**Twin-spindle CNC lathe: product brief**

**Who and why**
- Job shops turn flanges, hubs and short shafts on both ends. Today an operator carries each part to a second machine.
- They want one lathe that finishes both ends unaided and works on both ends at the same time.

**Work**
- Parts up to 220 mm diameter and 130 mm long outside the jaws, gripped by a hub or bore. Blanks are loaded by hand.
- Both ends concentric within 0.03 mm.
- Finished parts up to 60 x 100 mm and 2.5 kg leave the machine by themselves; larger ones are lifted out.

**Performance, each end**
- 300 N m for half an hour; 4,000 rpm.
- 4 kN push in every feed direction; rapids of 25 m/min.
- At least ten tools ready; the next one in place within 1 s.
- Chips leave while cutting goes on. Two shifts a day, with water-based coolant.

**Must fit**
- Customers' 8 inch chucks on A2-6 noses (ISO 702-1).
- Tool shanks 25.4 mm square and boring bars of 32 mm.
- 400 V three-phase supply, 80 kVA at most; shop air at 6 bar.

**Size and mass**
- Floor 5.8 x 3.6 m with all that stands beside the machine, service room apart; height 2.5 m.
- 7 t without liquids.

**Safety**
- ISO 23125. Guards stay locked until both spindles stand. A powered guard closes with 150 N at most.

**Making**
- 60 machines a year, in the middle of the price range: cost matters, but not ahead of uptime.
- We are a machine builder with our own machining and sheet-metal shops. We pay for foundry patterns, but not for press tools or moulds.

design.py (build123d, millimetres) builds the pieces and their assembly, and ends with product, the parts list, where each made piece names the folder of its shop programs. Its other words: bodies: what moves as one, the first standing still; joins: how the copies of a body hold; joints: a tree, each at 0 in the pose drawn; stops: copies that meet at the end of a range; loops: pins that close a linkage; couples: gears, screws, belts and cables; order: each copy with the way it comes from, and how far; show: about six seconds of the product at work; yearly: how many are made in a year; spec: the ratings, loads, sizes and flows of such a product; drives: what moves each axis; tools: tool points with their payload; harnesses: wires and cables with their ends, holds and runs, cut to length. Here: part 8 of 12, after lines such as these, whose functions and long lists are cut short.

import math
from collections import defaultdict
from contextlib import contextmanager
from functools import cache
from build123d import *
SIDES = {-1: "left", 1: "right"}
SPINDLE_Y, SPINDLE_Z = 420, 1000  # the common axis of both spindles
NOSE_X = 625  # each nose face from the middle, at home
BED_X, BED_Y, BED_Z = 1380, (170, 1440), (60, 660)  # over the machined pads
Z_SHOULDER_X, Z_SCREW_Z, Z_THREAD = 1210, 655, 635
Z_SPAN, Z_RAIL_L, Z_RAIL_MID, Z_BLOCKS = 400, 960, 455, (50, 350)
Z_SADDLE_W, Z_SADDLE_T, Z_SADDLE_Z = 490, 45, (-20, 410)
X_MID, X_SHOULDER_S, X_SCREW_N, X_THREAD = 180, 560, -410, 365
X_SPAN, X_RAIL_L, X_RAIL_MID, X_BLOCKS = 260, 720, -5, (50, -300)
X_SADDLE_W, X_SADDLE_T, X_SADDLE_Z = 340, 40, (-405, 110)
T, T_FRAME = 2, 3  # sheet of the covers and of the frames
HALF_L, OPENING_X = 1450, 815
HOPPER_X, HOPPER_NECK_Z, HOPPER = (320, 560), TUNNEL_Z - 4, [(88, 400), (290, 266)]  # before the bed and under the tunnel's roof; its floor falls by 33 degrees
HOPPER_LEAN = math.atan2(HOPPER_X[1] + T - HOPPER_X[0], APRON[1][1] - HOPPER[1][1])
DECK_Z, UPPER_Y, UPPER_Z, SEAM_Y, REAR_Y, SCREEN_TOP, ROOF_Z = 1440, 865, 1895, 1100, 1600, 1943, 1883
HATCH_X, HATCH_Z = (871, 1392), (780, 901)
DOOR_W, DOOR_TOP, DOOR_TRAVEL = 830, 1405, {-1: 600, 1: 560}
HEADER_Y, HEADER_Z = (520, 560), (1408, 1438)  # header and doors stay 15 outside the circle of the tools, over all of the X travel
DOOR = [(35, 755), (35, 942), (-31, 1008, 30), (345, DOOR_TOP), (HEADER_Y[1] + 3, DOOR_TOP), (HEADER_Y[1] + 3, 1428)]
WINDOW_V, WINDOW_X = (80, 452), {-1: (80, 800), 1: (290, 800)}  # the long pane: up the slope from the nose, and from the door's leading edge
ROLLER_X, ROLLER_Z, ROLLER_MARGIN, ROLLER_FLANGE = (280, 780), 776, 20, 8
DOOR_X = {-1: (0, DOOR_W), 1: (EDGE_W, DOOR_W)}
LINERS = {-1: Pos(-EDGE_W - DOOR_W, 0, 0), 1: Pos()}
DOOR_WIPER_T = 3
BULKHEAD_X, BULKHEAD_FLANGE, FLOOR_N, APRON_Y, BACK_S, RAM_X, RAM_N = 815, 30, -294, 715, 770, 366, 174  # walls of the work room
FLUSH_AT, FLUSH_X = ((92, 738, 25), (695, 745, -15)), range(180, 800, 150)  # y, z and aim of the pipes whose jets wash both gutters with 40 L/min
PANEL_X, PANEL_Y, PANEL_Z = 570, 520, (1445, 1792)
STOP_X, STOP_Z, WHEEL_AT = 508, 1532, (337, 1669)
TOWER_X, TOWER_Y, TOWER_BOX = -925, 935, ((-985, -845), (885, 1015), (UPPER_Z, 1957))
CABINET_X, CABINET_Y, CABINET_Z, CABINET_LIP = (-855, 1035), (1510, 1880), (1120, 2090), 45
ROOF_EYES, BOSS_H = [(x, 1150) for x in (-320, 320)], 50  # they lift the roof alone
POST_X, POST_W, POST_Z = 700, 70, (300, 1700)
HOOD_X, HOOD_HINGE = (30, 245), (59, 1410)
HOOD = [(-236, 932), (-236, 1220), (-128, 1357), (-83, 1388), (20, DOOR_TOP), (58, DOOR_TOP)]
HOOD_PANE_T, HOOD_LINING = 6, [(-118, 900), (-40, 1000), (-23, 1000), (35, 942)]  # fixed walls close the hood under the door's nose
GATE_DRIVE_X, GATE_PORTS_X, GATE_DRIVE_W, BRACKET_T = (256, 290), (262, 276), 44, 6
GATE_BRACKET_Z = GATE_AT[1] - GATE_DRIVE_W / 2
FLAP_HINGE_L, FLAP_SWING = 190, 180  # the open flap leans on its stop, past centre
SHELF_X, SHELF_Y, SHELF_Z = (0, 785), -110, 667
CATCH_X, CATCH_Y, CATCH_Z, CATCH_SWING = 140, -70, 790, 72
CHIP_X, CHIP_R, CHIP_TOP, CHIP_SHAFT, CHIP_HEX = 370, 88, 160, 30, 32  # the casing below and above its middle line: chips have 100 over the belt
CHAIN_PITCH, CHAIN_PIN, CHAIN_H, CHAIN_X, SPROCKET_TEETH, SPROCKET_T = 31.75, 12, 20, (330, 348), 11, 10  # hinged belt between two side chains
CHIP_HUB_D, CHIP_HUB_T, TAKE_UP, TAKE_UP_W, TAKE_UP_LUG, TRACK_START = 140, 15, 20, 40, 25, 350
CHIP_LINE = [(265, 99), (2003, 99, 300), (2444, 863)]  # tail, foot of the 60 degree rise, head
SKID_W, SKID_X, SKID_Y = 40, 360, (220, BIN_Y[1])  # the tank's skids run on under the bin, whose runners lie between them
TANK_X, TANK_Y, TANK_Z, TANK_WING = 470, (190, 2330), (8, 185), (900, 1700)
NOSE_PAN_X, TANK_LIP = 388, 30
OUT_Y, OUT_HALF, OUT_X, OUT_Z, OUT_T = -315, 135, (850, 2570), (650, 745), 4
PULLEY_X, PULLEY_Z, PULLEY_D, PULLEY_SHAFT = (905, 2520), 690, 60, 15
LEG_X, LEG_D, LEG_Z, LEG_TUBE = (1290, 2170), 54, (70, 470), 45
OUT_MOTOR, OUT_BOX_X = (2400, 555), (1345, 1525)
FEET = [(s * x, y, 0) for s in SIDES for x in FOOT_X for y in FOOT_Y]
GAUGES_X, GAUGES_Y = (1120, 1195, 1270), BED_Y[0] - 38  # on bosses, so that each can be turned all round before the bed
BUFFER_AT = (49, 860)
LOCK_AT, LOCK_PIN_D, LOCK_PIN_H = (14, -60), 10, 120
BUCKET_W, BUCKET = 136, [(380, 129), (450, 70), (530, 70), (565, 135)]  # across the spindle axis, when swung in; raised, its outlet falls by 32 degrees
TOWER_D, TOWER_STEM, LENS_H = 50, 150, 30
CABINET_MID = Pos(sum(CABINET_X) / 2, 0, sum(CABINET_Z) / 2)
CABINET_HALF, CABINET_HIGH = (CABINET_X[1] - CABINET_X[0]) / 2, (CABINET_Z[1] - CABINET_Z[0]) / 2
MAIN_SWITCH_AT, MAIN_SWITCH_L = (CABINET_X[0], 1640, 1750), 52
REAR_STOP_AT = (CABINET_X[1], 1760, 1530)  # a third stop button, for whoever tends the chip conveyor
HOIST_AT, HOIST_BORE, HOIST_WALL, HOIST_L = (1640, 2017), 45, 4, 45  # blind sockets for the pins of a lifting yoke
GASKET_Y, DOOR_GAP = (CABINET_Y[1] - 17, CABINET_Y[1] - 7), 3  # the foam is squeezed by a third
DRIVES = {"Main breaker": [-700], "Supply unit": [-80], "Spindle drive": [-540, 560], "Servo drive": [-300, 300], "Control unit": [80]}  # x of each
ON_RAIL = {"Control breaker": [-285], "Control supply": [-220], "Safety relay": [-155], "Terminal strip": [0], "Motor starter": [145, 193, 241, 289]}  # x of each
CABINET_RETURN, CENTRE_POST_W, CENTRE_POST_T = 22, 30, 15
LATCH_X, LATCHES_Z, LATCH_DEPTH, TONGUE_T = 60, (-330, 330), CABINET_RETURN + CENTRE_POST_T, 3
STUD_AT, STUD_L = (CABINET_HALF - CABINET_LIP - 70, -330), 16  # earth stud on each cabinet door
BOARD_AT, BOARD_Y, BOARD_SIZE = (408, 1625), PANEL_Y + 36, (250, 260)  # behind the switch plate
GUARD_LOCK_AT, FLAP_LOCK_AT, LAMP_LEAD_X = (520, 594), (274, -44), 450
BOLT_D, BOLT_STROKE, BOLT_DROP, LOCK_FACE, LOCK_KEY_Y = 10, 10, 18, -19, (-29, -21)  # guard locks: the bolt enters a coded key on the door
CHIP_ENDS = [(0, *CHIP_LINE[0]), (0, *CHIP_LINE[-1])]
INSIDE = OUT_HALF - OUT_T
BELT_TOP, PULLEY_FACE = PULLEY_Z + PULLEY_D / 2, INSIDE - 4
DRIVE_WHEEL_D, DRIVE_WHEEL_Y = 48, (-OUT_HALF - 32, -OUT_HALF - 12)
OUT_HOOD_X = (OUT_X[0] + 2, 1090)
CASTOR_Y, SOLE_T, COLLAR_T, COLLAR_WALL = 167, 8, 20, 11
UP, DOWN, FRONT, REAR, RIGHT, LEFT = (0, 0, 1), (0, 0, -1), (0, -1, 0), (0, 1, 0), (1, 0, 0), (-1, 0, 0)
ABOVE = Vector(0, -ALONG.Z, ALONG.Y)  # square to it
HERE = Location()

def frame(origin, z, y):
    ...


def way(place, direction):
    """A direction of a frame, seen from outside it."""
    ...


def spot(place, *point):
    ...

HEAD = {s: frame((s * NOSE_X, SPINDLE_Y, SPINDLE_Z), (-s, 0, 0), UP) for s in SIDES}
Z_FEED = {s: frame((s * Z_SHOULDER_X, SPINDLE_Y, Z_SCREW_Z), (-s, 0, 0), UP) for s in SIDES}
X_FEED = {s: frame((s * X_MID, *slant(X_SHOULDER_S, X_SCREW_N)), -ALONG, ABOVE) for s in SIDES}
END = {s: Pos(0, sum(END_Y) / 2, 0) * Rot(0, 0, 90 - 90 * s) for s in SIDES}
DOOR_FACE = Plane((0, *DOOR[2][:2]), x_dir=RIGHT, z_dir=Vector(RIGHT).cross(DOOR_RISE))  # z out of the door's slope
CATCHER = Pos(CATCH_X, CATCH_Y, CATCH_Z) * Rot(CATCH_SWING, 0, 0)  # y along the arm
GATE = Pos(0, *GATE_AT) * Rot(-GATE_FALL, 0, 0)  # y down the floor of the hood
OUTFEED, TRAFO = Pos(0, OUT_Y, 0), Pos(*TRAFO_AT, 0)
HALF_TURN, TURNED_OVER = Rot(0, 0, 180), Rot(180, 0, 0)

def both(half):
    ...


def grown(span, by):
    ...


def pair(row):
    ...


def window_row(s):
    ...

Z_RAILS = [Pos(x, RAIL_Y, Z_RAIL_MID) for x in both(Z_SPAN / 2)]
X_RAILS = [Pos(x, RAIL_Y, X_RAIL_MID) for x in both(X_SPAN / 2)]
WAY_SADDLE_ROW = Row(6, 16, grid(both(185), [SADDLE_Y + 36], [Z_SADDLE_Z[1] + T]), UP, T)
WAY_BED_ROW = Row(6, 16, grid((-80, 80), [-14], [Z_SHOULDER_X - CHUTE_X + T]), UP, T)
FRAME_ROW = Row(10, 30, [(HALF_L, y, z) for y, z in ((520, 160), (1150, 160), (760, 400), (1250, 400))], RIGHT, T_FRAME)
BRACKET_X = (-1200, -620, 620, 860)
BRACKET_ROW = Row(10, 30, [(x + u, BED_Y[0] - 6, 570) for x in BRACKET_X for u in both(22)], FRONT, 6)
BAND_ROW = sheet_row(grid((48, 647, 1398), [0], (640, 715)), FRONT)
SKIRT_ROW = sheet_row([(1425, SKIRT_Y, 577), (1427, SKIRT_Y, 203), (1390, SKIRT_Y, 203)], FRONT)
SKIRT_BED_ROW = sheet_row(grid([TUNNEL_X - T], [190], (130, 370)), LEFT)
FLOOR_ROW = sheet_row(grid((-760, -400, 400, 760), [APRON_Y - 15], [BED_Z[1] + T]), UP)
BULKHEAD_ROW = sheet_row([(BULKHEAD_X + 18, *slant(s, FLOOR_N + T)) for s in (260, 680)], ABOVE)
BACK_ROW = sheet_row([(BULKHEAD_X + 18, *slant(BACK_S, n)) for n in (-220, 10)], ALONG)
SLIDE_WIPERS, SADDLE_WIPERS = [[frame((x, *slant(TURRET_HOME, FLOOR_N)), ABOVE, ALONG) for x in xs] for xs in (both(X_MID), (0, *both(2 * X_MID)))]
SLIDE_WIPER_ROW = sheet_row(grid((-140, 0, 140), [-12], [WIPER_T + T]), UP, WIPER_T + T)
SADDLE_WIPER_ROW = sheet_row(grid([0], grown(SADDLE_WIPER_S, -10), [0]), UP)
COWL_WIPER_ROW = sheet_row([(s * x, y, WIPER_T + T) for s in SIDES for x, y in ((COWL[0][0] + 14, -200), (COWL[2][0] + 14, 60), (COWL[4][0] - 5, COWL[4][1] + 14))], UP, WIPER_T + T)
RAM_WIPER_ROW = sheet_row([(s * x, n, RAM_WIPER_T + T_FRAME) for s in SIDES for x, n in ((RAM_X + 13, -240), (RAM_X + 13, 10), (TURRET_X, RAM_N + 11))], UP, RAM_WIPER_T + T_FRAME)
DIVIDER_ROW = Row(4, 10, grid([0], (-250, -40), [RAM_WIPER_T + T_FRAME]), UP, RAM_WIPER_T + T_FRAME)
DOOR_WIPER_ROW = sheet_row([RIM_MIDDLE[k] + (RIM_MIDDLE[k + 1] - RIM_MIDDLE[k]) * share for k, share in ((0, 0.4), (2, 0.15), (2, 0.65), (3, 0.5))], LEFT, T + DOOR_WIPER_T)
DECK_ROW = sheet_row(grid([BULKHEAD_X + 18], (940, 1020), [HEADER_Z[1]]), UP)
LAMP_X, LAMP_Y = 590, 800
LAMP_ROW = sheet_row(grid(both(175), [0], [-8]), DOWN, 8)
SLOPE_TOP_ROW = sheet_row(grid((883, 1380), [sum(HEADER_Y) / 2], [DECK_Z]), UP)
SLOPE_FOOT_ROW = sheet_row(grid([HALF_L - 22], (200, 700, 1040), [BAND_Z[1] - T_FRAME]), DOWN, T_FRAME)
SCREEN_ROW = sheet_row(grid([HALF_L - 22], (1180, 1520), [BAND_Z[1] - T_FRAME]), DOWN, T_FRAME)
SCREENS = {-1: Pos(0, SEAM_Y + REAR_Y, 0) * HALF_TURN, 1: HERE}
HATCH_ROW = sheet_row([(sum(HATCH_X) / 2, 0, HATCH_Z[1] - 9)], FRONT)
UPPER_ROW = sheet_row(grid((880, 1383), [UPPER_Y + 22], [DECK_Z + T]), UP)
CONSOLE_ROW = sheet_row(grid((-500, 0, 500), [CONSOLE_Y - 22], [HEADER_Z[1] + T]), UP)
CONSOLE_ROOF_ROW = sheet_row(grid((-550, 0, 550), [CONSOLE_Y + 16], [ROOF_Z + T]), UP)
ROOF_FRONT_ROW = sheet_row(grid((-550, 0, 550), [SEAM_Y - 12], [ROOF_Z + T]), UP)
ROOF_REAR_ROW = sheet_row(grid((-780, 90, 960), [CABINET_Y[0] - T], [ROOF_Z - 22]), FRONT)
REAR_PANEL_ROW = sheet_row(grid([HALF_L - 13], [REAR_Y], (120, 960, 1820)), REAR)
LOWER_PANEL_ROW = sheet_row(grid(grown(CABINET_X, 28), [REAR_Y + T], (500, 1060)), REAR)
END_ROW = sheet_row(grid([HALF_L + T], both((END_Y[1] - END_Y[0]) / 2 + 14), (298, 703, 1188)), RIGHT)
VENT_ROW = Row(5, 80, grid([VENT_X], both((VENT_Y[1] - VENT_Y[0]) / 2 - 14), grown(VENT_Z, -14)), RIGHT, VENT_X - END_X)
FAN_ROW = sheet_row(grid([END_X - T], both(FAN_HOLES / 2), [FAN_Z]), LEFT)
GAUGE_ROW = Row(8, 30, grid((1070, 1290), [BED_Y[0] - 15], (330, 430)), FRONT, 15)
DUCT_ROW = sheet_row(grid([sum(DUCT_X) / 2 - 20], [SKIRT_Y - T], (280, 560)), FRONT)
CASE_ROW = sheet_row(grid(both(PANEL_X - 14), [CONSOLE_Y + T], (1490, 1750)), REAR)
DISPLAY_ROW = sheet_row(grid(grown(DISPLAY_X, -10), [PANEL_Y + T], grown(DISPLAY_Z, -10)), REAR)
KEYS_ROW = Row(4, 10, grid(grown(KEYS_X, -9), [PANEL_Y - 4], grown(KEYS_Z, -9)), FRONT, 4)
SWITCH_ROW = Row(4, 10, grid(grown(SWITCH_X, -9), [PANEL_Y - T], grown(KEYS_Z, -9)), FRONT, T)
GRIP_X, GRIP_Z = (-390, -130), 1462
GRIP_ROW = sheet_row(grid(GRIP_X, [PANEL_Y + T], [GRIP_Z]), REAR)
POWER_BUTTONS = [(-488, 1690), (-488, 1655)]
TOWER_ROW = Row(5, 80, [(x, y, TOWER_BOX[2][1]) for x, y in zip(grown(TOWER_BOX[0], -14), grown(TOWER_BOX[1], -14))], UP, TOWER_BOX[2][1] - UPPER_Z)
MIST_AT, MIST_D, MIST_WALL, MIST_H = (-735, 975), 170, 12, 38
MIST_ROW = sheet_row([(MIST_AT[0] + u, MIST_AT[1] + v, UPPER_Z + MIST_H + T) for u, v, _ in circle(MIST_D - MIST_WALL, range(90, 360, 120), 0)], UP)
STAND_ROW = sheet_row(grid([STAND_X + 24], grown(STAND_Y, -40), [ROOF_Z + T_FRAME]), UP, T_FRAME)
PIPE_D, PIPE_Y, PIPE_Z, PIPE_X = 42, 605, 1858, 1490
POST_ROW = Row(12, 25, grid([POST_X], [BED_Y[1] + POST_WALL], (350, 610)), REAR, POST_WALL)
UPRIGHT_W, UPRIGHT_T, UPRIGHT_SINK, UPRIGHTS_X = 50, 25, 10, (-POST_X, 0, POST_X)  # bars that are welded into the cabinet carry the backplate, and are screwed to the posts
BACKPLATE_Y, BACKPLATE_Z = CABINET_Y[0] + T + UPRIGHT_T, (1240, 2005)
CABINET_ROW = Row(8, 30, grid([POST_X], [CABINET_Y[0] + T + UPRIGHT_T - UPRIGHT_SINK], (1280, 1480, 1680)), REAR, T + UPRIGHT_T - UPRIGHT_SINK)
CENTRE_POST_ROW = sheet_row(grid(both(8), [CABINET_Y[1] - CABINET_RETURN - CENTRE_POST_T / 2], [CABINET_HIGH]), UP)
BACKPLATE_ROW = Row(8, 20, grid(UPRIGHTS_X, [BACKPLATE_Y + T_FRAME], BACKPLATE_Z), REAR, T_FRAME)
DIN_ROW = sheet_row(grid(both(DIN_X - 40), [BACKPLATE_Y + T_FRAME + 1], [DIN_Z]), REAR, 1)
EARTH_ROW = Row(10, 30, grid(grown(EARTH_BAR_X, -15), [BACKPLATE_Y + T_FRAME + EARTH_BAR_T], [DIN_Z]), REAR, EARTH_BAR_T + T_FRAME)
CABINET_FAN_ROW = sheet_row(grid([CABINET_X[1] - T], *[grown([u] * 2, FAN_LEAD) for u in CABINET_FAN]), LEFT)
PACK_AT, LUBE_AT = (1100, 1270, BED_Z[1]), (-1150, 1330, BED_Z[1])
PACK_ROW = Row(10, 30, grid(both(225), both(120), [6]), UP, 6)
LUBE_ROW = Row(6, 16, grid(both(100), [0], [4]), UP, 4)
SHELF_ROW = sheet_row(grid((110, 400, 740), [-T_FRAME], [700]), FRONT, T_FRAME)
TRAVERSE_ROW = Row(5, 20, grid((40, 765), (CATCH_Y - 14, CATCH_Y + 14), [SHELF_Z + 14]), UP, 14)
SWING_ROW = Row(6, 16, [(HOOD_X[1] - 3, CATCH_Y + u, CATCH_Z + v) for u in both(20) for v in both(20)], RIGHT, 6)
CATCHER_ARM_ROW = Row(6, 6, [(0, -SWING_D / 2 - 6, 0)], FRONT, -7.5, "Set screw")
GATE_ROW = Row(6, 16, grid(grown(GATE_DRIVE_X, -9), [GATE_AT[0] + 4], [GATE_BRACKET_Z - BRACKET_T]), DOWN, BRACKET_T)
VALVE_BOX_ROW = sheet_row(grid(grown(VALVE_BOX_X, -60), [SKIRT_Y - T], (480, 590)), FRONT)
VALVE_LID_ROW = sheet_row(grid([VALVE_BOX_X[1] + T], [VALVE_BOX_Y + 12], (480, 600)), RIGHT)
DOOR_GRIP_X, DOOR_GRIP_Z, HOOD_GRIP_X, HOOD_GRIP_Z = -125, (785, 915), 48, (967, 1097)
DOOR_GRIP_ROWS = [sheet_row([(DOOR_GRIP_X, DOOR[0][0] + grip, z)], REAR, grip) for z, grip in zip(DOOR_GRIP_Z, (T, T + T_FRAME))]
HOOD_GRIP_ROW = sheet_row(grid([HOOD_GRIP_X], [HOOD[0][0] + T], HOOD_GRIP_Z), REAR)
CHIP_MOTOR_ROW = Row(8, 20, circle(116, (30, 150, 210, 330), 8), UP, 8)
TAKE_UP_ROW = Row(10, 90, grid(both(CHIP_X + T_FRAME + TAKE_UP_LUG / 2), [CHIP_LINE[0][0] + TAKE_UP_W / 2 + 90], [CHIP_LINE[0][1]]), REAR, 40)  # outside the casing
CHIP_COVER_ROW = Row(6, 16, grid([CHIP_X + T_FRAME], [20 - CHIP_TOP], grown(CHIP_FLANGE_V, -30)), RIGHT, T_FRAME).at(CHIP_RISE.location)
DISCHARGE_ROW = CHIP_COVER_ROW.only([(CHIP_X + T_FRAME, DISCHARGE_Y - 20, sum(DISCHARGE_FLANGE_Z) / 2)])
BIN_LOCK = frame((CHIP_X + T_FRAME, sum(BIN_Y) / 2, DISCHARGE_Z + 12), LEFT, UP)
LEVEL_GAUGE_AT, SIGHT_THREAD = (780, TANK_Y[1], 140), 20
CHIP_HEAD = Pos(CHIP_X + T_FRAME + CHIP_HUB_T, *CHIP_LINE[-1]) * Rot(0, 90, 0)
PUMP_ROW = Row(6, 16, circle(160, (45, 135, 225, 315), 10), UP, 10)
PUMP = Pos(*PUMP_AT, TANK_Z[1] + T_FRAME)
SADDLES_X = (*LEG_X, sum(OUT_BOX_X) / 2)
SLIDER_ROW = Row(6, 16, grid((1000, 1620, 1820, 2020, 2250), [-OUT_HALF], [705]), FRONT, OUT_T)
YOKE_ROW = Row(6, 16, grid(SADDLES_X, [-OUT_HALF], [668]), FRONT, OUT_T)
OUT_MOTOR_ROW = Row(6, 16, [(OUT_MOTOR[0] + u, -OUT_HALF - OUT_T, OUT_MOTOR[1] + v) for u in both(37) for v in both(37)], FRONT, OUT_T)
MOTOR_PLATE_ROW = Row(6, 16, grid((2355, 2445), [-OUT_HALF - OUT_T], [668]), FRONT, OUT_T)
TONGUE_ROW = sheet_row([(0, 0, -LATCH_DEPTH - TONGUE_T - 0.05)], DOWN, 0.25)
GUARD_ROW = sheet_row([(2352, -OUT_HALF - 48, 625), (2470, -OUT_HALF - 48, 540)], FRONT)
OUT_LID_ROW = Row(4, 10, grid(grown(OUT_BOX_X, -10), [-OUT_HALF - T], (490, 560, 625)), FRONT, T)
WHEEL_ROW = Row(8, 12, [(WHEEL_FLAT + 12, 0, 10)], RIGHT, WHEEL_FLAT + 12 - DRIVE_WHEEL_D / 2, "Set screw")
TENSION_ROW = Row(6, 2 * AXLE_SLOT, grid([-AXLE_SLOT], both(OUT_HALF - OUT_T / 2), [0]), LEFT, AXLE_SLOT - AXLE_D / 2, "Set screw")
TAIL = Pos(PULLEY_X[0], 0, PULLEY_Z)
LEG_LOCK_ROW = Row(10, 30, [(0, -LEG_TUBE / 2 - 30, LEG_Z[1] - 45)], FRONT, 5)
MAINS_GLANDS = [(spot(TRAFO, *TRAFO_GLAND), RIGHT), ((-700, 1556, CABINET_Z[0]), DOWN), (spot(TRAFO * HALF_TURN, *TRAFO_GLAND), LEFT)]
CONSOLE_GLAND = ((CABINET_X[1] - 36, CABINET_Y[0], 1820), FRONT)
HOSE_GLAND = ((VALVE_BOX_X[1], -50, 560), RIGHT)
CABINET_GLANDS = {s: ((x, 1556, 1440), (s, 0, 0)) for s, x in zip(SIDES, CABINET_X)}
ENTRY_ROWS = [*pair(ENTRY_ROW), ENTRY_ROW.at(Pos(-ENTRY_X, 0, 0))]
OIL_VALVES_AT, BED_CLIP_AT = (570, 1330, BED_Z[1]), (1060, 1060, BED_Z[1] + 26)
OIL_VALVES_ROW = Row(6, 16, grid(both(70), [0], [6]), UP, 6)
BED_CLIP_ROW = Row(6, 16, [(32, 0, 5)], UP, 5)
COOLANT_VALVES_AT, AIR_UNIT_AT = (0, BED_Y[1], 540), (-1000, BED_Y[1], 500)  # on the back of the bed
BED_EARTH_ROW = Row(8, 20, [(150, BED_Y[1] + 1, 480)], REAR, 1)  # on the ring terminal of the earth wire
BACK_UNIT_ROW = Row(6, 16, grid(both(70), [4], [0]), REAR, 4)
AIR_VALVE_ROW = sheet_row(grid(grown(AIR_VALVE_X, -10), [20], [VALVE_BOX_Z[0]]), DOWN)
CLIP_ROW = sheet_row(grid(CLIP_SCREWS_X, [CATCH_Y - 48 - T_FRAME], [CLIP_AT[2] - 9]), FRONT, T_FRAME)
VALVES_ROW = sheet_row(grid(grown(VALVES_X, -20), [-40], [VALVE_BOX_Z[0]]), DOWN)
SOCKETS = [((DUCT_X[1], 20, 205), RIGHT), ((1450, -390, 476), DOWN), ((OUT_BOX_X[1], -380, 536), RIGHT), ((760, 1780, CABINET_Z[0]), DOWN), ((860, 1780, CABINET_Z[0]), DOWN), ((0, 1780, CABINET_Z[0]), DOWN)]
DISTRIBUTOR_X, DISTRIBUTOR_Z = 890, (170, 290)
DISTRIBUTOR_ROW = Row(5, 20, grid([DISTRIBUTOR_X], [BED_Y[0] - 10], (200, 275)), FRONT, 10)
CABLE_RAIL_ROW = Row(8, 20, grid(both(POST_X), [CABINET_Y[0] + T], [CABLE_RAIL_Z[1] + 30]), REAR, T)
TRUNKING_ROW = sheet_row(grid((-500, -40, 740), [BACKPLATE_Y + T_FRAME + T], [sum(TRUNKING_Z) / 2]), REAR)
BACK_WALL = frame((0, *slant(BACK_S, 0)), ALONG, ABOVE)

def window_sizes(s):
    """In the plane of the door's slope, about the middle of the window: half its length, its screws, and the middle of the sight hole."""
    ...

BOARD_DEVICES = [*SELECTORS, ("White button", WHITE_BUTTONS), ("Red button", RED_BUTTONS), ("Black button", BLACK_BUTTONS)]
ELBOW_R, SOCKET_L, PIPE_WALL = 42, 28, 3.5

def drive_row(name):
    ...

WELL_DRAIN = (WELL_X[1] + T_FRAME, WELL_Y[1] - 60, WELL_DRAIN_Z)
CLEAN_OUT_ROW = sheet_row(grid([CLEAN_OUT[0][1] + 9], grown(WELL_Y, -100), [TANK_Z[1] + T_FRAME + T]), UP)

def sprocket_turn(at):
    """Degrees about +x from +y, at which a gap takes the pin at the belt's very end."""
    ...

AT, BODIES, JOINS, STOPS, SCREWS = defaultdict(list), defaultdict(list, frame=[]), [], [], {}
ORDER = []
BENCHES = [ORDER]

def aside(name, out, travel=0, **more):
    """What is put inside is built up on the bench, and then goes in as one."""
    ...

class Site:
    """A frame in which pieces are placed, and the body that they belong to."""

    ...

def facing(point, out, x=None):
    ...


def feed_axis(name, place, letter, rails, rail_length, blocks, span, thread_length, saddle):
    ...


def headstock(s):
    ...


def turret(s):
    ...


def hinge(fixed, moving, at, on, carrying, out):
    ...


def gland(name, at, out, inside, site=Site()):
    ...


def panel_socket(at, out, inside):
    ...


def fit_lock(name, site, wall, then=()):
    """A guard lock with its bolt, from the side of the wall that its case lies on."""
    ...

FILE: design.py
def sliding_door(s):
    side = SIDES[s]
    leaf = Site(HERE, f"{side} door")
    with aside(f"{side} door", [(0, 0, 14), (0, -700, 0)]):
        skin = leaf.put(f"{side.title()} door")
        ribs = [leaf.put("Door rib", Pos(s * x, 0, 0), (s * out, 0, 0), 20, weld=skin) for x, out in zip(grown(DOOR_X[s], -T_FRAME / 2), (-1, 1))]
        pad = leaf.put("Roller pad", Pos(s * sum(ROLLER_X) / 2, 0, 0), REAR, 40, weld=skin)
        leaf.put("Door liner", LINERS[s], REAR, 90, weld=[skin, ribs[1]])
        pane = Pos(s * sum(WINDOW_X[s]) / 2, 0, 0) * DOOR_FACE.location
        leaf.put(f"{side.title()} window rim", pane, -DOOR_FACE.z_dir, 60, weld=skin)
        leaf.put("Lock key", GUARD_LOCK[s] * Pos(0, 0, -BOLT_DROP), REAR, 20, weld=skin)
        if s > 0:
            base = leaf.put("Hood base", HERE, FRONT, 300, weld=skin)
            leaf.put("Hood cheek", [Pos(x, 0, 0) for x in grown(HOOD_X, -T / 2)], FRONT, 300, weld=[base, skin])
            bracket = leaf.put("Catcher bracket", HERE, FRONT, 80, weld=skin)
            guard = leaf.put("Arm guard", HERE, FRONT, 180, weld=[skin, bracket])
            leaf.put("Gate lug", GATE, way(GATE, DOWN), 40, weld=leaf.put("Hood floor", HERE, FRONT, 180, weld=[skin, guard]))
            leaf.put("Gate bracket", HERE, RIGHT, 40, weld=bracket)
            leaf.put("Chain arm", HERE, FRONT, 80, weld=bracket)
            leaf.put("Hose clip", HERE, RIGHT, 60)
            leaf.screw(CLIP_ROW)
            swung = Site(CATCHER, "catcher")
            with aside("catcher", UP, 700):
                UNITS["catcher"] = leaf.unit([leaf.copy("Swing actuator"), swung.copy("Swing shaft")], UP, 0)
                with aside("catcher arm", LEFT, 200):
                    arm = swung.put("Catcher arm")
                    bucket = swung.put("Bucket", HERE, UP, 30, weld=arm)
                    for out in SIDES:
                        swung.put("Bucket end", Pos(out * (BUCKET_W + T) / 2, 0, 0), (out, 0, 0), 20, weld=bucket)
                swung.screw(CATCHER_ARM_ROW)
            leaf.screw(SWING_ROW)
            gate = Site(GATE, "gate")
            with aside("gate", [(9, 0, 0), way(GATE, (0, -150, 0))]):
                spindle = gate.put("Gate shaft")
                gate.put("Gate", HERE, UP, 20, weld=spindle)
            UNITS["gate"] = leaf.unit([leaf.copy("Gate actuator"), gate.copy("Gate rotor")], RIGHT, 80)
            JOINS.append([UNITS["gate"][1], spindle, "clamp"])
            leaf.screw(GATE_ROW)
            fit_lock("flap bolt", Site(FLAP_LOCK, leaf.body), BRACKET_T)
            flap = Site(HERE, "hood flap")
            with aside("hood flap", [(0, -3, 6), (0, -320, 120)]):
                front = flap.put("Hood flap")
                sides = [flap.put("Hood side", Pos(x, 0, 0), (out, 0, 0), 20, weld=front) for x, out in zip(grown(HOOD_X, -T / 2), (-1, 1))]
                flap.put("Hood chute", HERE, REAR, 220, weld=sides)
                for plate, x in zip(sides, grown(HOOD_X, -T - HOOD_PANE_T / 2)):
                    flap.put("Hood pane", Pos(x, 0, 0), [(math.copysign(20, CATCH_X - x), 0, 0), (0, 200, 0)], glue=plate)
                flap.put("Hood handle", facing((HOOD_GRIP_X, HOOD[0][0], sum(HOOD_GRIP_Z) / 2), FRONT, UP), FRONT, 20)
                flap.screw(HOOD_GRIP_ROW)
                flap.put("Lock key", FLAP_LOCK * Pos(0, 0, -BOLT_DROP), RIGHT, 20, weld=sides[1])
            BENCHES[-1][-1]["aside"] = {LOCKS["flap bolt"][1][1]: (BOLT_STROKE, 0, 0)}
            STOPS.append({"joint": "hood flap", "at": FLAP_SWING, "between": hinge(leaf, flap, Pos(sum(HOOD_X) / 2, *HOOD_HINGE), base, front, UP)})
            leaf.put("Door edge", HERE, LEFT, 30, glue=ribs[0])
        else:
            leaf.put("Door striker", HERE, FRONT, 20, weld=skin)
            leaf.put("Door handle", facing((DOOR_GRIP_X, DOOR[0][0], sum(DOOR_GRIP_Z) / 2), FRONT, UP), FRONT, 20)
            leaf.screw(*DOOR_GRIP_ROWS, then=[(0, 40, 0)])
        leaf.put(f"{side.title()} window", pane, -DOOR_FACE.z_dir, 60)
        backing = leaf.put(f"{side.title()} window frame", pane, -DOOR_FACE.z_dir, 60)
        leaf.put("Window glass", pane * Pos(window_sizes(s)[2], 0, 0), -DOOR_FACE.z_dir, 60, glue=backing)
        leaf.screw(window_row(s).side(s))
        leaf.put("Door roller", [facing((s * x, DOOR[0][0] + 8, ROLLER_Z), REAR) for x in ROLLER_X], [(0, 6.5, 0), (0, 0, -70)])
        leaf.put("Guide roller", [Pos(s * x, HEADER_Y[0] - 12, DOOR_TOP) for x in ROLLER_X], UP, 30)
        leaf.put("Nut M10", [facing((s * x, HEADER_Y[0] - 12, DOOR_TOP - T), DOWN) for x in ROLLER_X], DOWN, 20)
    return {"shut": pad, "open": ribs[1]}


UNITS, LOCKS = {}, {}
GUARD_LOCK = {s: Pos(s * GUARD_LOCK_AT[0], GUARD_LOCK_AT[1], HEADER_Z[1] - T) for s in SIDES}
FLAP_LOCK = frame((*FLAP_LOCK_AT, GATE_BRACKET_Z), DOWN, RIGHT)
shop = Site()
bed = shop.put("Bed")
shop.put("Levelling foot", [Pos(*foot) for foot in FEET], DOWN, 160)
for x, y, _ in FEET:
    shop.put("Nut M24", Pos(x, y, 100), [(0, 0, 55), (0, math.copysign(150, y - SPINDLE_Y), 0)])
for s, side in SIDES.items():
    UNITS[f"{side} z"] = feed_axis(f"{side} z", Z_FEED[s], "Z", Z_RAILS, Z_RAIL_L, Z_BLOCKS, Z_SPAN, Z_THREAD, Z_SADDLE_Z)
    UNITS[f"{side} x"] = feed_axis(f"{side} x", X_FEED[s], "X", X_RAILS, X_RAIL_L, X_BLOCKS, X_SPAN, X_THREAD, X_SADDLE_Z)
    boxes = [Site(Z_FEED[s], body).copy(f"Way cover {box}") for box, body in zip("abcd", (f"{side} z slide", f"{side} way cover b", f"{side} way cover c", "frame"))]
    UNITS[f"{side} way cover"] = shop.unit(boxes, UP, 200)
    Site(Z_FEED[s], f"{side} z slide").screw(WAY_SADDLE_ROW)
    Site(Z_FEED[s]).screw(WAY_BED_ROW)
with aside("slide floor", UP, 700):
    slide_floor = shop.put("Slide floor")
    shop.put("Slide divider", HERE, ABOVE, 20, weld=slide_floor)
    shop.put("Saddle wiper", SADDLE_WIPERS, -ABOVE, 20)
    shop.put("Slide wiper", SLIDE_WIPERS, ABOVE, 20)
    shop.screw(*[SADDLE_WIPER_ROW.at(at) for at in SADDLE_WIPERS], *[SLIDE_WIPER_ROW.at(at) for at in SLIDE_WIPERS])
shop.screw(FLOOR_ROW)
for s, side in SIDES.items():
    UNITS[f"{side} turret"] = turret(s)
for s, side in SIDES.items():
    UNITS[f"{side} head"] = headstock(s)
shop.put("Hydraulic unit", Pos(*PACK_AT), UP, 100)
shop.put("Lubricator", Pos(*LUBE_AT), UP, 100)
shop.put("Gauge block", HERE, FRONT, 100)
for name, at in (("Coolant valves", COOLANT_VALVES_AT), ("Air unit", AIR_UNIT_AT)):
    shop.put(name, Pos(*at), REAR, 50)
    shop.screw(BACK_UNIT_ROW.at(Pos(*at)))
shop.put("Distributor", [Pos(x, 0, 0) for x in both(DISTRIBUTOR_X)], FRONT, 60)
shop.screw(PACK_ROW.at(Pos(*PACK_AT)), LUBE_ROW.at(Pos(*LUBE_AT)), GAUGE_ROW, *pair(DISTRIBUTOR_ROW))
for s in SIDES:
    valves, clip = Pos(s * OIL_VALVES_AT[0], *OIL_VALVES_AT[1:]), Pos(s * BED_CLIP_AT[0], BED_CLIP_AT[1], BED_Z[1]) * Rot(0, 0, 90 - 90 * s)
    shop.put("Oil valves", valves, UP, 100)
    shop.put("Bed clip", clip, UP, 50)
    shop.screw(OIL_VALVES_ROW.at(valves), BED_CLIP_ROW.at(clip))
shop.put("Gauge", [Pos(x, GAUGES_Y, 450) for x in GAUGES_X], [(0, 0, 15), (0, -80, 0)])

# cabinet
POSTS = dict(zip(SIDES, shop.put("Cabinet post", [Pos(x, 0, 0) for x in both(POST_X)], REAR, 200)))
shop.screw(*pair(POST_ROW), then=[(0, 100, 0)])
CABLE_RAIL = shop.put("Cable rail", HERE, REAR, 200)
shop.screw(CABLE_RAIL_ROW)
cabinet = Site(CABINET_MID)
with aside("cabinet", REAR, 200):
    shell = shop.put("Cabinet shell")
    for s, x in zip(SIDES, grown(CABINET_X, -T)):
        shop.put("Hoist socket", facing((x, *HOIST_AT), (-s, 0, 0)), UP, 120, weld=shell)
    cabinet.put("Cabinet lid", HERE, UP, 60, weld=shell)
    cabinet_floor = cabinet.put("Cabinet floor", HERE, DOWN, 60, weld=shell)
    shop.put("Servo pocket", [Pos(x, 0, 0) for x in both(X_MID)], [(0, 60, 60), (0, 400, 0)], weld=[shell, cabinet_floor])
    shop.put("Cabinet upright", [Pos(x, 0, 0) for x in UPRIGHTS_X], REAR, 400, weld=shell)
    gland("Mains", *MAINS_GLANDS[1], [(0, 0, 60), (0, 400, 0)])
    for at, out in CABINET_GLANDS.values():
        gland("Head", at, out, [Vector(out) * -30, (0, 100, 0), Vector(out) * -60, (0, 300, 0)])
    for at, out in SOCKETS[3:]:
        panel_socket(at, out, [(0, 0, 60), (0, 200, 0)])
    shop.put("Cable entry", HERE, DOWN, 30)
    shop.screw(*ENTRY_ROWS)
    gland("Hose", *CONSOLE_GLAND, [(0, 60, 0), (-60, 0, 0), (0, 400, 0)])
    shop.put("Main switch", facing(MAIN_SWITCH_AT, LEFT, REAR), LEFT, 60)
    shop.put("Device nut 22", facing((MAIN_SWITCH_AT[0] + T, *MAIN_SWITCH_AT[1:]), RIGHT), [(80, 0, 0), (0, 300, 0)])
    shop.put("Cabinet fan", HERE, RIGHT, 30)
    shop.screw(CABINET_FAN_ROW, then=[(0, -10, 0), (-60, 0, 0), (0, 400, 0)])
    shop.put("Cabinet filter", HERE, [(60, 0, 0), (0, 300, 0)], glue=shell)  # on hook tape, and pulls off for washing
shop.screw(*pair(CABINET_ROW), then=[(0, 400, 0)])

with aside("backplate", REAR, 400):
    shop.put("Backplate")
    for name, places in DRIVES.items():
        shop.put(name, [Pos(x, 0, 0) for x in places], REAR, 30)
        shop.screw(*[drive_row(name).at(Pos(x, 0, 0)) for x in places])
    top_hat = shop.put("Din rail", HERE, REAR, 30)
    trunking = shop.put("Trunking", HERE, REAR, 120)
    shop.screw(DIN_ROW, TRUNKING_ROW)
    for name, places in ON_RAIL.items():
        shop.put(name, [Pos(x, 0, 0) for x in places], REAR, 30, snap=top_hat)
    shop.put("Earth bar", HERE, REAR, 20)
    shop.screw(EARTH_ROW)
    shop.put("Nut M10", [facing((p.X, BACKPLATE_Y, p.Z), FRONT) for p in EARTH_ROW.points], FRONT, 30)
shop.screw(BACKPLATE_ROW, then=[(0, 350, 0)])
shop.screw(BED_EARTH_ROW)
REAR_STOP = facing(REAR_STOP_AT, RIGHT)
shop.put("Stop collar", REAR_STOP, RIGHT, 20)
rear_stop = shop.put("Stop button", REAR_STOP, RIGHT, 60)
shop.put("Device nut 22", REAR_STOP * Pos(0, 0, -T) * TURNED_OVER, [(-80, 0, 0), (0, 200, 0)])

# enclosure
with aside("door beam", FRONT, 200):
    beam = shop.put("Door beam")
    shop.put("Beam bracket", [Pos(x, 0, 0) for x in BRACKET_X], DOWN, 30, weld=beam)
    shop.put("Door track", HERE, UP, 30, weld=beam)
    door_stop = shop.put("Door kerb", HERE, UP, 30, weld=beam)
    apron = shop.put("Front apron", HERE, REAR, 130, weld=beam)
    with aside("chip hopper", DOWN, 60):
        hopper = shop.put("Chip hopper")
        shop.put("Hopper cheek", [Pos(s * HOPPER_X[0], 0, HOPPER[1][1]) * Rot(0, s * math.degrees(HOPPER_LEAN), 0) for s in SIDES], REAR, 220, weld=hopper)
        shop.put("Tail guard", HERE, DOWN, 180, weld=hopper)
    JOINS.append([hopper, apron, "weld"])
shop.screw(BRACKET_ROW)
for s, side in SIDES.items():
    with aside(f"{side} bulkhead", UP, 800):
        shop.put(f"{side.title()} bulkhead")
        wall = Site(HEAD[s] * Pos(0, 0, NOSE_X - BULKHEAD_X))
        for name in ("Cowl wiper", "Cowl wiper strip"):
            wall.put(name, HERE, UP, 20)
        wall.screw(COWL_WIPER_ROW)
    shop.screw(BULKHEAD_ROW.side(s))
FLUSH_PIPES = shop.put("Flush pipe", [Pos(0, y, z) * Rot(aim, 0, 0) for y, z, aim in FLUSH_AT], RIGHT, 2400)
shop.put("Screw plug", [facing((-BULKHEAD_X - T, y, z), LEFT) for y, z, _ in FLUSH_AT], LEFT, 20)
for s, side in SIDES.items():
    shop.put(f"{side.title()} side frame", HERE, (s, 0, 0), 300)
    shop.screw(FRAME_ROW.side(s))
with aside("front skirt", FRONT, 250):
    shop.put("Gauge cheek", HERE, REAR, 20, weld=(skirt := shop.put("Front skirt")))
shop.screw(*pair(SKIRT_ROW), *pair(SKIRT_BED_ROW))
shop.put("Rating plate", HERE, FRONT, 80, glue=skirt)
with aside("cable duct", FRONT, 100):
    shop.put("Duct foot", HERE, RIGHT, 20, weld=shop.put("Cable duct"))
    panel_socket(*SOCKETS[0], [(-20, 0, 0), (0, 0, -80)])
shop.screw(DUCT_ROW)
for s, side in SIDES.items():
    shop.put(f"{side.title()} band", HERE, FRONT, 100)
    shop.screw(BAND_ROW.side(s))
with aside("valve box", FRONT, 200):
    shop.put("Valve box")
    shop.put("Catcher valves", HERE, FRONT, 160)
    shop.put("Air valve", HERE, UP, 180)
    shop.screw(VALVES_ROW, AIR_VALVE_ROW)
    gland("Hose", *HOSE_GLAND, [(-25, 0, 0), (0, -120, 0)])
shop.screw(VALVE_BOX_ROW)
shelf = shop.put("Catcher shelf", HERE, FRONT, 100)
shop.screw(SHELF_ROW)
shop.put("Valve box lid", HERE, FRONT, 120)
shop.screw(VALVE_LID_ROW)
UNITS["door cylinder"] = shop.unit([shop.copy("Traverse cylinder"), Site(HERE, "door carriage").copy("Traverse carriage")], UP, 120)
shop.screw(TRAVERSE_ROW)
DOOR_ENDS = {1: sliding_door(1)}
shop.put("Door lock", Pos(*LOCK_AT, SHELF_Z), UP, 150)
shop.put("Device nut 16", Pos(*LOCK_AT, SHELF_Z - T_FRAME - 5), DOWN, 140)
DOOR_ENDS[-1] = sliding_door(-1)  # its striker reaches over the lock
with aside("splash back", UP, 700):
    header = shop.put("Header")
    shop.put("Door guide", HERE, FRONT, 30, weld=header)
    splash_back = shop.put("Splash back", HERE, REAR, 50, weld=header)
    cheeks = [shop.put("Turret hood cheek", Pos(s * (RAM_X + T / 2), 0, 0), UP, 50, weld=splash_back) for s in SIDES]
    shop.put("Turret hood", HERE, UP, 300, weld=cheeks)
    for s in SIDES:
        lamp = Pos(s * LAMP_X, LAMP_Y, HEADER_Z[1] - T)
        shop.put("Work lamp", lamp, DOWN, 60)
        shop.screw(LAMP_ROW.at(lamp))
shop.screw(*pair(BACK_ROW), *pair(DECK_ROW))
for name in ("Ram wiper", "Ram wiper strip"):
    shop.put(name, BACK_WALL, ABOVE, 500)
shop.screw(RAM_WIPER_ROW.at(BACK_WALL), DIVIDER_ROW.at(BACK_WALL))
for s, side in SIDES.items():
    fit_lock(f"{side} bolt", Site(GUARD_LOCK[s]), T)
    ORDER[-2]["aside"] = dict.fromkeys([copy for body in ([f"{side} door"] if s < 0 else ("right door", "door carriage", "catcher", "gate", "hood flap", "flap bolt")) for copy in BODIES[body]], (s * 40, 0, 0))  # the door stands ajar
for s, side in SIDES.items():
    out, name = (s, 0, 0), side.title()
    hatch = Pos(s * sum(HATCH_X) / 2, 0, 0)
    with aside(f"{side} slope cover", out, 700):
        cover = shop.put("Slope cover", Pos((s - 1) * sum(HATCH_X) / 2, 0, 0))
        shop.put("Cover rim", Pos(s * (OPENING_X + T / 2), 0, 0), (-s, 0, 0), 20, weld=cover)
        shop.put("Hatch frame", hatch, REAR, 60, weld=cover)
        shop.put(f"{name} end wall", HERE, out, 60, weld=cover)
        for piece, x in (("Door wiper", DOOR_WIPER_T / 2), ("Door wiper strip", DOOR_WIPER_T + T_FRAME / 2)):
            shop.put(piece, Pos(s * (OPENING_X + T + x), 0, 0), [(s * 10, 0, 0), (0, 300, -100)])
        shop.screw(DOOR_WIPER_ROW.side(s))
        if s > 0:
            shop.put("Cover edge", HERE, LEFT, 20, glue="Cover rim-2")
        buffer = shop.put("Door buffer", facing((s * (HALF_L - T), *BUFFER_AT), (-s, 0, 0)), (-s, 0, 0), 20)
    STOPS += [{"joint": f"{side} door", "at": DOOR_TRAVEL[s], "between": [DOOR_ENDS[s]["open"], buffer] if s < 0 else UNITS["door cylinder"]}, {"joint": f"{side} door", "at": 0, "between": [DOOR_ENDS[s]["shut"], door_stop]}]
    shop.screw(SLOPE_TOP_ROW.side(s), SLOPE_FOOT_ROW.side(s))
    shop.put("Hatch", hatch, FRONT, 80)
    shop.screw(HATCH_ROW.side(s))
    with aside(f"{side} upper cover", UP, 100):
        cover = shop.put(f"{name} upper cover")
        shop.put("Upper end", Pos(s * (HALF_L - T / 2), 0, 0), out, 20, weld=cover)
        if s < 0:
            shop.put("Mist collar", Pos(*MIST_AT, UPPER_Z), UP, 60, weld=cover)
            shop.put("Name plate", HERE, FRONT, 20, glue=cover)
    shop.screw(UPPER_ROW.side(s), then=[(0, 260, 0), (0, 0, 700)])
    shop.put("Rear screen", SCREENS[s], out, 100)
    shop.screw(SCREEN_ROW.side(s))
    end = Site(END[s])
    with aside(f"{side} end cover", out, 320):
        cover = end.put("End cover")
        for hand, cheek in SIDES.items():
            end.put(f"{cheek.title()} end cheek", HERE, (0, -hand, 0), 20, weld=cover)
        UNITS[f"{side} fan"] = end.put("Spindle fan", HERE, RIGHT, 30)
        end.screw(FAN_ROW)
        with aside(f"{side} vent box", out, 100):
            end.put("Filter mat", HERE, LEFT, 100, glue=end.put("Vent box"))  # on hook tape, and pulls off for washing
        end.screw(VENT_ROW)
    end.screw(END_ROW)

# control panel and roof
with aside("console", UP, 500):
    shop.put("Panel stop", HERE, FRONT, 20, weld=(console := shop.put("Console")))
shop.screw(CONSOLE_ROW)


def on_panel(name, places, y, d=16):
    devices = shop.put(name, [facing((x, y, z), FRONT, RIGHT) for x, z in places], FRONT, 60)
    shop.put(f"Device nut {d}", [facing((x, y + T, z), REAR) for x, z in places], REAR, 60)
    return devices


with aside("control panel", FRONT, 100):
    shop.put("Panel case")
    screen = shop.put("Display", HERE, FRONT, 60)
    shop.screw(DISPLAY_ROW)
    shop.put("Display glass", HERE, FRONT, 20, glue=screen)
    shop.unit([shop.copy("Keyboard"), shop.copy("Key mat")], FRONT, 60)
    shop.put("Switch plate", HERE, FRONT, 30)
    shop.screw(KEYS_ROW, SWITCH_ROW)
    shop.put("Panel handle", facing((sum(GRIP_X) / 2, PANEL_Y, GRIP_Z), FRONT, RIGHT), FRONT, 20)
    shop.screw(GRIP_ROW)
    soldered = [device for name, places in BOARD_DEVICES for device in on_panel(name, places, PANEL_Y - T)]
    UNITS["power buttons"] = on_panel("White button", POWER_BUTTONS[:1], PANEL_Y) + on_panel("Black button", POWER_BUTTONS[1:], PANEL_Y)
    on_panel("Handwheel", [WHEEL_AT], PANEL_Y - T, 22)
    for x, y in ((-STOP_X, PANEL_Y), (STOP_X, PANEL_Y - T)):
        shop.put("Stop collar", facing((x, y, STOP_Z), FRONT), FRONT, 20)
        on_panel("Stop button", [(x, STOP_Z)], y, 22)
    shop.put("Switch board", facing((BOARD_AT[0], BOARD_Y, BOARD_AT[1]), REAR, LEFT), REAR, 40, solder=soldered)
shop.screw(CASE_ROW, then=[(0, 100, 0), (0, 0, 700)])
with aside("rear roof", [(0, 0, 60), (0, -20, 0), (0, 0, 300)]):
    roof = shop.put("Rear roof")
    shop.put("Air duct", HERE, UP, 30, weld=roof)
    shop.put("Eye boss", [Pos(*at, ROOF_Z) for at in ROOF_EYES], UP, 30, weld=roof)
    shop.put("Eye bolt", [Pos(*at, ROOF_Z + BOSS_H) * Rot(0, 0, 90) for at in ROOF_EYES], UP, 40)
shop.screw(ROOF_REAR_ROW)
for s, side in SIDES.items():
    shop.put(f"{side.title()} rear panel", HERE, [(0, 4, 0), (s * 130, 0, 0), (0, 400, 0)])
    shop.screw(REAR_PANEL_ROW.side(s))
shop.put("Trunking lid", HERE, REAR, 300, snap=trunking)
cabinet.put("Centre post", HERE, REAR, 150)
ORDER[-1]["turn"] = {"at": tuple(CABINET_MID.position), "axis": REAR, "angle": 35}
cabinet.screw(CENTRE_POST_ROW, CENTRE_POST_ROW.at(Rot(0, 180, 0)))
CABINET_HINGE_X = CABINET_HALF - CABINET_LIP - DOOR_GAP / 2
for s, side in SIDES.items():
    turn = CABINET_MID * Rot(0, 90 - 90 * s, 0)
    leaf = Site(turn, f"{side} cabinet door")
    tilt = {"at": spot(turn, CENTRE_POST_W / 2, CABINET_Y[1] - LATCH_DEPTH, 0), "axis": way(turn, UP), "angle": 1.6}  # its tongues are hooked in first
    with aside(leaf.body, leaf.way([(14, 0, 0), (0, 60, 0)]), turn=tilt):
        panel = leaf.put("Cabinet door")
        leaf.put("Door gasket", HERE, FRONT, 30, glue=panel)
        leaf.put("Earth stud", facing((STUD_AT[0], CABINET_Y[1] - T, s * STUD_AT[1]), FRONT), FRONT, 30, weld=panel)
        for k, z in enumerate(LATCHES_Z):
            lock = facing((LATCH_X, CABINET_Y[1], z), REAR, RIGHT)
            latch = Site(turn * lock, f"{side} cabinet latch {k + 1}")
            UNITS[latch.body] = leaf.unit([leaf.copy("Cabinet lock", lock), latch.copy("Cabinet latch")], REAR, 40)
            leaf.put("Device nut 22", lock * Pos(0, 0, -T) * TURNED_OVER, FRONT, 30)
            latch.put("Latch tongue", HERE, DOWN, 20)
            latch.screw(TONGUE_ROW)
    leaves = [hinge(Site(turn), leaf, facing((CABINET_HINGE_X, CABINET_Y[1] + 5, z), REAR, UP), shell, panel, REAR) for z in both(300)]
    STOPS.append({"joint": leaf.body, "at": FLAP_SWING, "between": leaves[0]})
shop.put("Lower rear panel", HERE, [(0, 60, 0), (0, 0, -100), (0, 400, 0)])
with aside("conduit", [(40, 0, 0), (0, 0, 700)]):
    elbow = shop.put("Conduit elbow", Pos(PIPE_X, PIPE_Y, PIPE_Z))
    pipes = [shop.put(name, facing(Vector(PIPE_X, PIPE_Y, PIPE_Z) + Vector(out) * ELBOW_R, out), out, 40, glue=elbow) for name, out in (("Conduit pipe", LEFT), ("Conduit riser", DOWN))]
JOINS += [[pipes[0], console, "glue"], [pipes[1], cover, "glue"]]
shop.put("Console roof", HERE, UP, 300)
shop.screw(LOWER_PANEL_ROW, CONSOLE_ROOF_ROW, ROOF_FRONT_ROW)
shop.put("Roof stand", HERE, UP, 100)
shop.put("Mist cap", Pos(*MIST_AT, 0), UP, 60)
tower = Site(Pos(TOWER_X, TOWER_Y, TOWER_BOX[2][1]))
with aside("signal tower", UP, 100):
    shop.put("Tower box")
    tower.unit([tower.copy("Tower body"), *[tower.copy(f"{colour} lens", Pos(0, 0, TOWER_STEM + k * LENS_H)) for k, colour in enumerate(("Green", "Amber", "Red"))]], UP, 30)
    tower.put("Device nut 22", Pos(0, 0, -T - 6), DOWN, 70)
shop.screw(STAND_ROW, then=[(60, 0, 0), (0, 0, 300)])
shop.screw(MIST_ROW, TOWER_ROW)

# coolant tank and chip conveyor
with aside("coolant tank", REAR, 2000):
    tank = shop.put("Coolant tank")
    shop.put("Tank front", Pos(0, TANK_Y[0], 0), FRONT, 20, weld=tank)
    shop.put("Tank back", Pos(0, TANK_Y[1] - T_FRAME, 0), REAR, 20, weld=tank)
    well = shop.put("Pump well", HERE, RIGHT, 20, weld=tank)
    shop.put("Sight glass", facing(LEVEL_GAUGE_AT, REAR), REAR, 20)
    nose = shop.put("Tank nose", HERE, FRONT, 30, weld=tank)
    for s in SIDES:
        shop.put("Tank nose end", Pos(s * (NOSE_PAN_X - T_FRAME / 2), 0, 0), (s, 0, 0), 120, weld=nose)
    shop.put("Tank lug", HERE, FRONT, 80, weld=nose)
    skids = shop.put("Tank skid", [Pos(x, 0, 0) for x in both(SKID_X)], DOWN, 20, weld=tank)
    shop.put("Pump lid", HERE, UP, 200, weld=[tank, well])
    shop.put("Screw plug", facing(WELL_DRAIN, RIGHT), RIGHT, 20)
    shop.put("Pump screen", HERE, UP, 200)
    shop.screw(CLEAN_OUT_ROW)
    with aside("chip conveyor", [(0, 90, 0), (0, 0, 250)]):
        pan, plates = shop.put("Chip pan"), []
        lugs = {s: p - TAKE_UP_ROW.out * TAKE_UP_ROW.grip for s, p in zip(SIDES, TAKE_UP_ROW.points)}
        for s, side in SIDES.items():
            with aside(f"{side} chip side", (s, 0, 0), 60):
                plates.append(shop.put("Chip side", Pos(s * (CHIP_X + T_FRAME / 2), 0, 0)))
                for name, half in (("Chip track", 22), ("Chip shoe", 22), ("Upper chip shoe", 16)):
                    shop.put(name, Pos(s * (CHIP_X - half), 0, 0), (-s, 0, 0), 20, weld=plates[-1])
                shop.put("Take up lug", Pos(lugs[s]), (s, 0, 0), 20, weld=plates[-1])
            JOINS.append([plates[-1], pan, "weld"])
        tail, head = [Site(Pos(*at) * Rot(sprocket_turn(at[1:]), 0, 0) * Plane.YZ.location, f"chip {end}") for end, at in zip(("tail", "head"), CHIP_ENDS)]
        on_shaft = [Pos(0, 0, x) for x in both(sum(CHAIN_X) / 2)]
        with aside("chip tail", FRONT, 150):
            shaft = tail.put("Chip tail shaft")
            idlers = [tail.put("Chip sprocket", at, (0, 0, s), 60, weld=shaft) for s, at in zip(SIDES, on_shaft)]
            for s in SIDES:
                shop.put("Take up block", Pos(*CHIP_ENDS[0]) * Rot(0, 90 - 90 * s, 0), (s, 0, 0), 60)
        shop.put("Nut M10", [facing(at, REAR, UP) for at in lugs.values()], REAR, 20)
        shop.screw(TAKE_UP_ROW)
        wheels = head.put("Chip sprocket", on_shaft, way(head.place.inverse(), REAR), 150)
        head.put("Chip head shaft", HERE, UP, 900, weld=wheels)
        for s, plate in zip(SIDES, plates):
            hub = Pos(s * (CHIP_X + T_FRAME), *CHIP_LINE[-1]) * Rot(0, 90 * s, 0)
            shop.put("Chip bush", hub * Pos(0, 0, CHIP_HUB_T), (s, 0, 0), 130, press=shop.put("Chip hub", hub, (s, 0, 0), 130, weld=plate))
        chip_belt = shop.put("Chip belt", HERE, "wound")
        shop.put("Chip cover", HERE, [(0, 60, 104), (0, 0, 900)])
        shop.screw(*pair(CHIP_COVER_ROW), *pair(DISCHARGE_ROW))
        UNITS["chip conveyor"] = shop.unit([Site(CHIP_HEAD).copy("Chip gear motor"), head.copy("Chip gear output", Pos(0, 0, CHIP_HEAD.position.X))], RIGHT, 120)
        JOINS += [[plate, tank, "rests"] for plate in plates]
        shop.screw(CHIP_MOTOR_ROW.at(CHIP_HEAD))
        fit_lock("bin bolt", Site(BIN_LOCK), T_FRAME, [(0, -60, 0)])
    shop.put("Coolant pump", PUMP, UP, 180)
    shop.screw(PUMP_ROW.at(PUMP))
with aside("chip bin", REAR, 300):
    tub = shop.put("Chip bin")
    shop.put("Lock key", BIN_LOCK * Pos(0, 0, -BOLT_DROP), RIGHT, 20, weld=tub)
JOINS += [[tub, skid, "rests"] for skid in skids]
ORDER[-1]["aside"] = {LOCKS["bin bolt"][1][1]: (0, 0, BOLT_STROKE)}

# outfeed conveyor
belt_line = Site(OUTFEED)
FAR_SIDE = Pos(0, OUT_HALF + INSIDE, 0)
with aside("outfeed conveyor", (1, -1, 0), 600):
    with aside("outfeed head", UP, 250):
        belt_line.put("Slider bed")
        near = belt_line.put("Outfeed side", HERE, FRONT, 20)
        belt_line.screw(SLIDER_ROW)
        with aside("outfeed box", DOWN, 60):
            yoke = belt_line.put("Outfeed yoke", Pos(SADDLES_X[2], 0, 0))
            back = belt_line.put("Outfeed box back", HERE, DOWN, 20, weld=yoke)
            box = belt_line.put("Outfeed box", HERE, FRONT, 120, weld=back)
            for at, out in SOCKETS[1:3]:
                panel_socket(at, out, [Vector(out) * -20, (0, -120, 0)])
        with aside("outfeed stand", DOWN, 60):
            for k, x in enumerate(LEG_X):
                leg = Site(OUTFEED * Pos(x, 0, 0))
                with aside(f"outfeed leg {k + 1}", RIGHT, 60):
                    sole = leg.put("Leg sole")
                    tube = leg.put("Leg", HERE, UP, 20, weld=sole)
                    for turn, out in ((HERE, REAR), (HALF_TURN, FRONT)):
                        leg.put("Leg gusset", turn, out, 120, weld=[sole, tube])
                    leg.put("Leg collar", Pos(0, 0, LEG_Z[1] - COLLAR_T), UP, 40, weld=tube)
                    with aside(f"outfeed post {k + 1}", UP, 220):
                        leg.put("Outfeed yoke", HERE, UP, 20, weld=leg.put("Leg post"))
                    leg.put("Nut M10", facing((0, -LEG_D / 2, LEG_LOCK_ROW.points[0].Z), FRONT), FRONT, 20, weld=tube)
                    leg.screw(LEG_LOCK_ROW)
                    JOINS += [[sole, castor, "rests"] for castor in leg.put("Castor", [Pos(0, y, 0) * Rot(0, 0, 60) for y in both(CASTOR_Y)], DOWN, 50)]
                    leg.put("Nut M10", [Pos(0, y, LEG_Z[0]) for y in both(CASTOR_Y)], UP, 40)
                if k == 0:
                    tie = belt_line.put("Leg tie", HERE, RIGHT, 40)
                JOINS.append([tie, tube, "weld"])
        axle, roller = [Site(OUTFEED * TAIL * Plane.XZ.location, body) for body in ("frame", "outfeed tail")]
        with aside("outfeed tail", REAR, 320):
            tail_pulley = roller.put("Tail pulley")
            for turn, out in ((HERE, UP), (TURNED_OVER, DOWN)):
                roller.put("Tail bush", turn * Pos(0, 0, PULLEY_FACE), out, 30, press=tail_pulley)
            axle.put("Tail axle", HERE, UP, 300)
        PULLEYS = [tail_pulley, Site(OUTFEED, "outfeed head").put("Head pulley", facing((PULLEY_X[1], 0, PULLEY_Z), FRONT), REAR, 320)]
        far = belt_line.put("Outfeed side", FAR_SIDE, REAR, 40)
        belt_line.screw(SLIDER_ROW.side(1, -1), YOKE_ROW, YOKE_ROW.side(1, -1))
    belt_line.put("Outfeed end", HERE, LEFT, 20, weld=[near, far])
    belt_line.put("Drip tray", HERE, DOWN, 20, weld=[near, far])
    with aside("outfeed hood", UP, 100):
        cheek = belt_line.put("Outfeed hood side", HERE, LEFT, 20, weld=(hood := belt_line.put("Outfeed hood")))
        belt_line.put("Outfeed chute", HERE, RIGHT, 20, weld=cheek)
    JOINS.append([hood, near, "weld"])
    for s, plate in zip(SIDES, (near, far)):
        belt_line.put("Pulley bush", facing((PULLEY_X[1], s * OUT_HALF, PULLEY_Z), (0, s, 0)), (0, s, 0), 60, press=plate)
        belt_line.put("Edge strip", Pos(0, s * (OUT_HALF - OUT_T / 2), OUT_Z[1]), UP, 30, glue=plate)  # edge trim grips by its steel core and a bead of adhesive
    belt_line.put("Hood trim", Pos(OUT_HOOD_X[1], T / 2 - OUT_HALF, 0), RIGHT, 20, glue=hood)
    outfeed_belt = belt_line.put("Outfeed belt", HERE, "wound")
    belt_line.screw(TENSION_ROW.at(TAIL), then=[(-30, 0, 0)])
    rotor = Site(OUTFEED, "outfeed motor")
    with aside("outfeed motor", DOWN, 150):
        belt_line.put("Guard spacer", [facing(p + Vector(REAR) * T, REAR) for p in GUARD_ROW.points], FRONT, 20, weld=belt_line.put("Outfeed motor plate"))
        UNITS["outfeed"] = belt_line.unit([belt_line.copy("Outfeed motor"), rotor.copy("Outfeed motor shaft", facing((OUT_MOTOR[0], -OUT_HALF, OUT_MOTOR[1]), FRONT))], REAR, 50)
        belt_line.screw(OUT_MOTOR_ROW)
    belt_line.screw(MOTOR_PLATE_ROW)
    DRIVE_WHEELS = []
    for body, (x, z) in (("outfeed motor", OUT_MOTOR), ("outfeed head", (PULLEY_X[1], PULLEY_Z))):
        wheel = Site(OUTFEED * facing((x, DRIVE_WHEEL_Y[1], z), FRONT), body)
        DRIVE_WHEELS.append(wheel.put("Drive wheel", HERE, UP, 40))
        wheel.screw(WHEEL_ROW)
    drive_belt = belt_line.put("Drive belt", HERE, "wound")
    belt_line.put("Drive guard", HERE, FRONT, 60)
    belt_line.put("Outfeed box lid", HERE, FRONT, 20)
    belt_line.screw(GUARD_ROW, OUT_LID_ROW)

# transformer and pedals
transformer = Site(TRAFO)
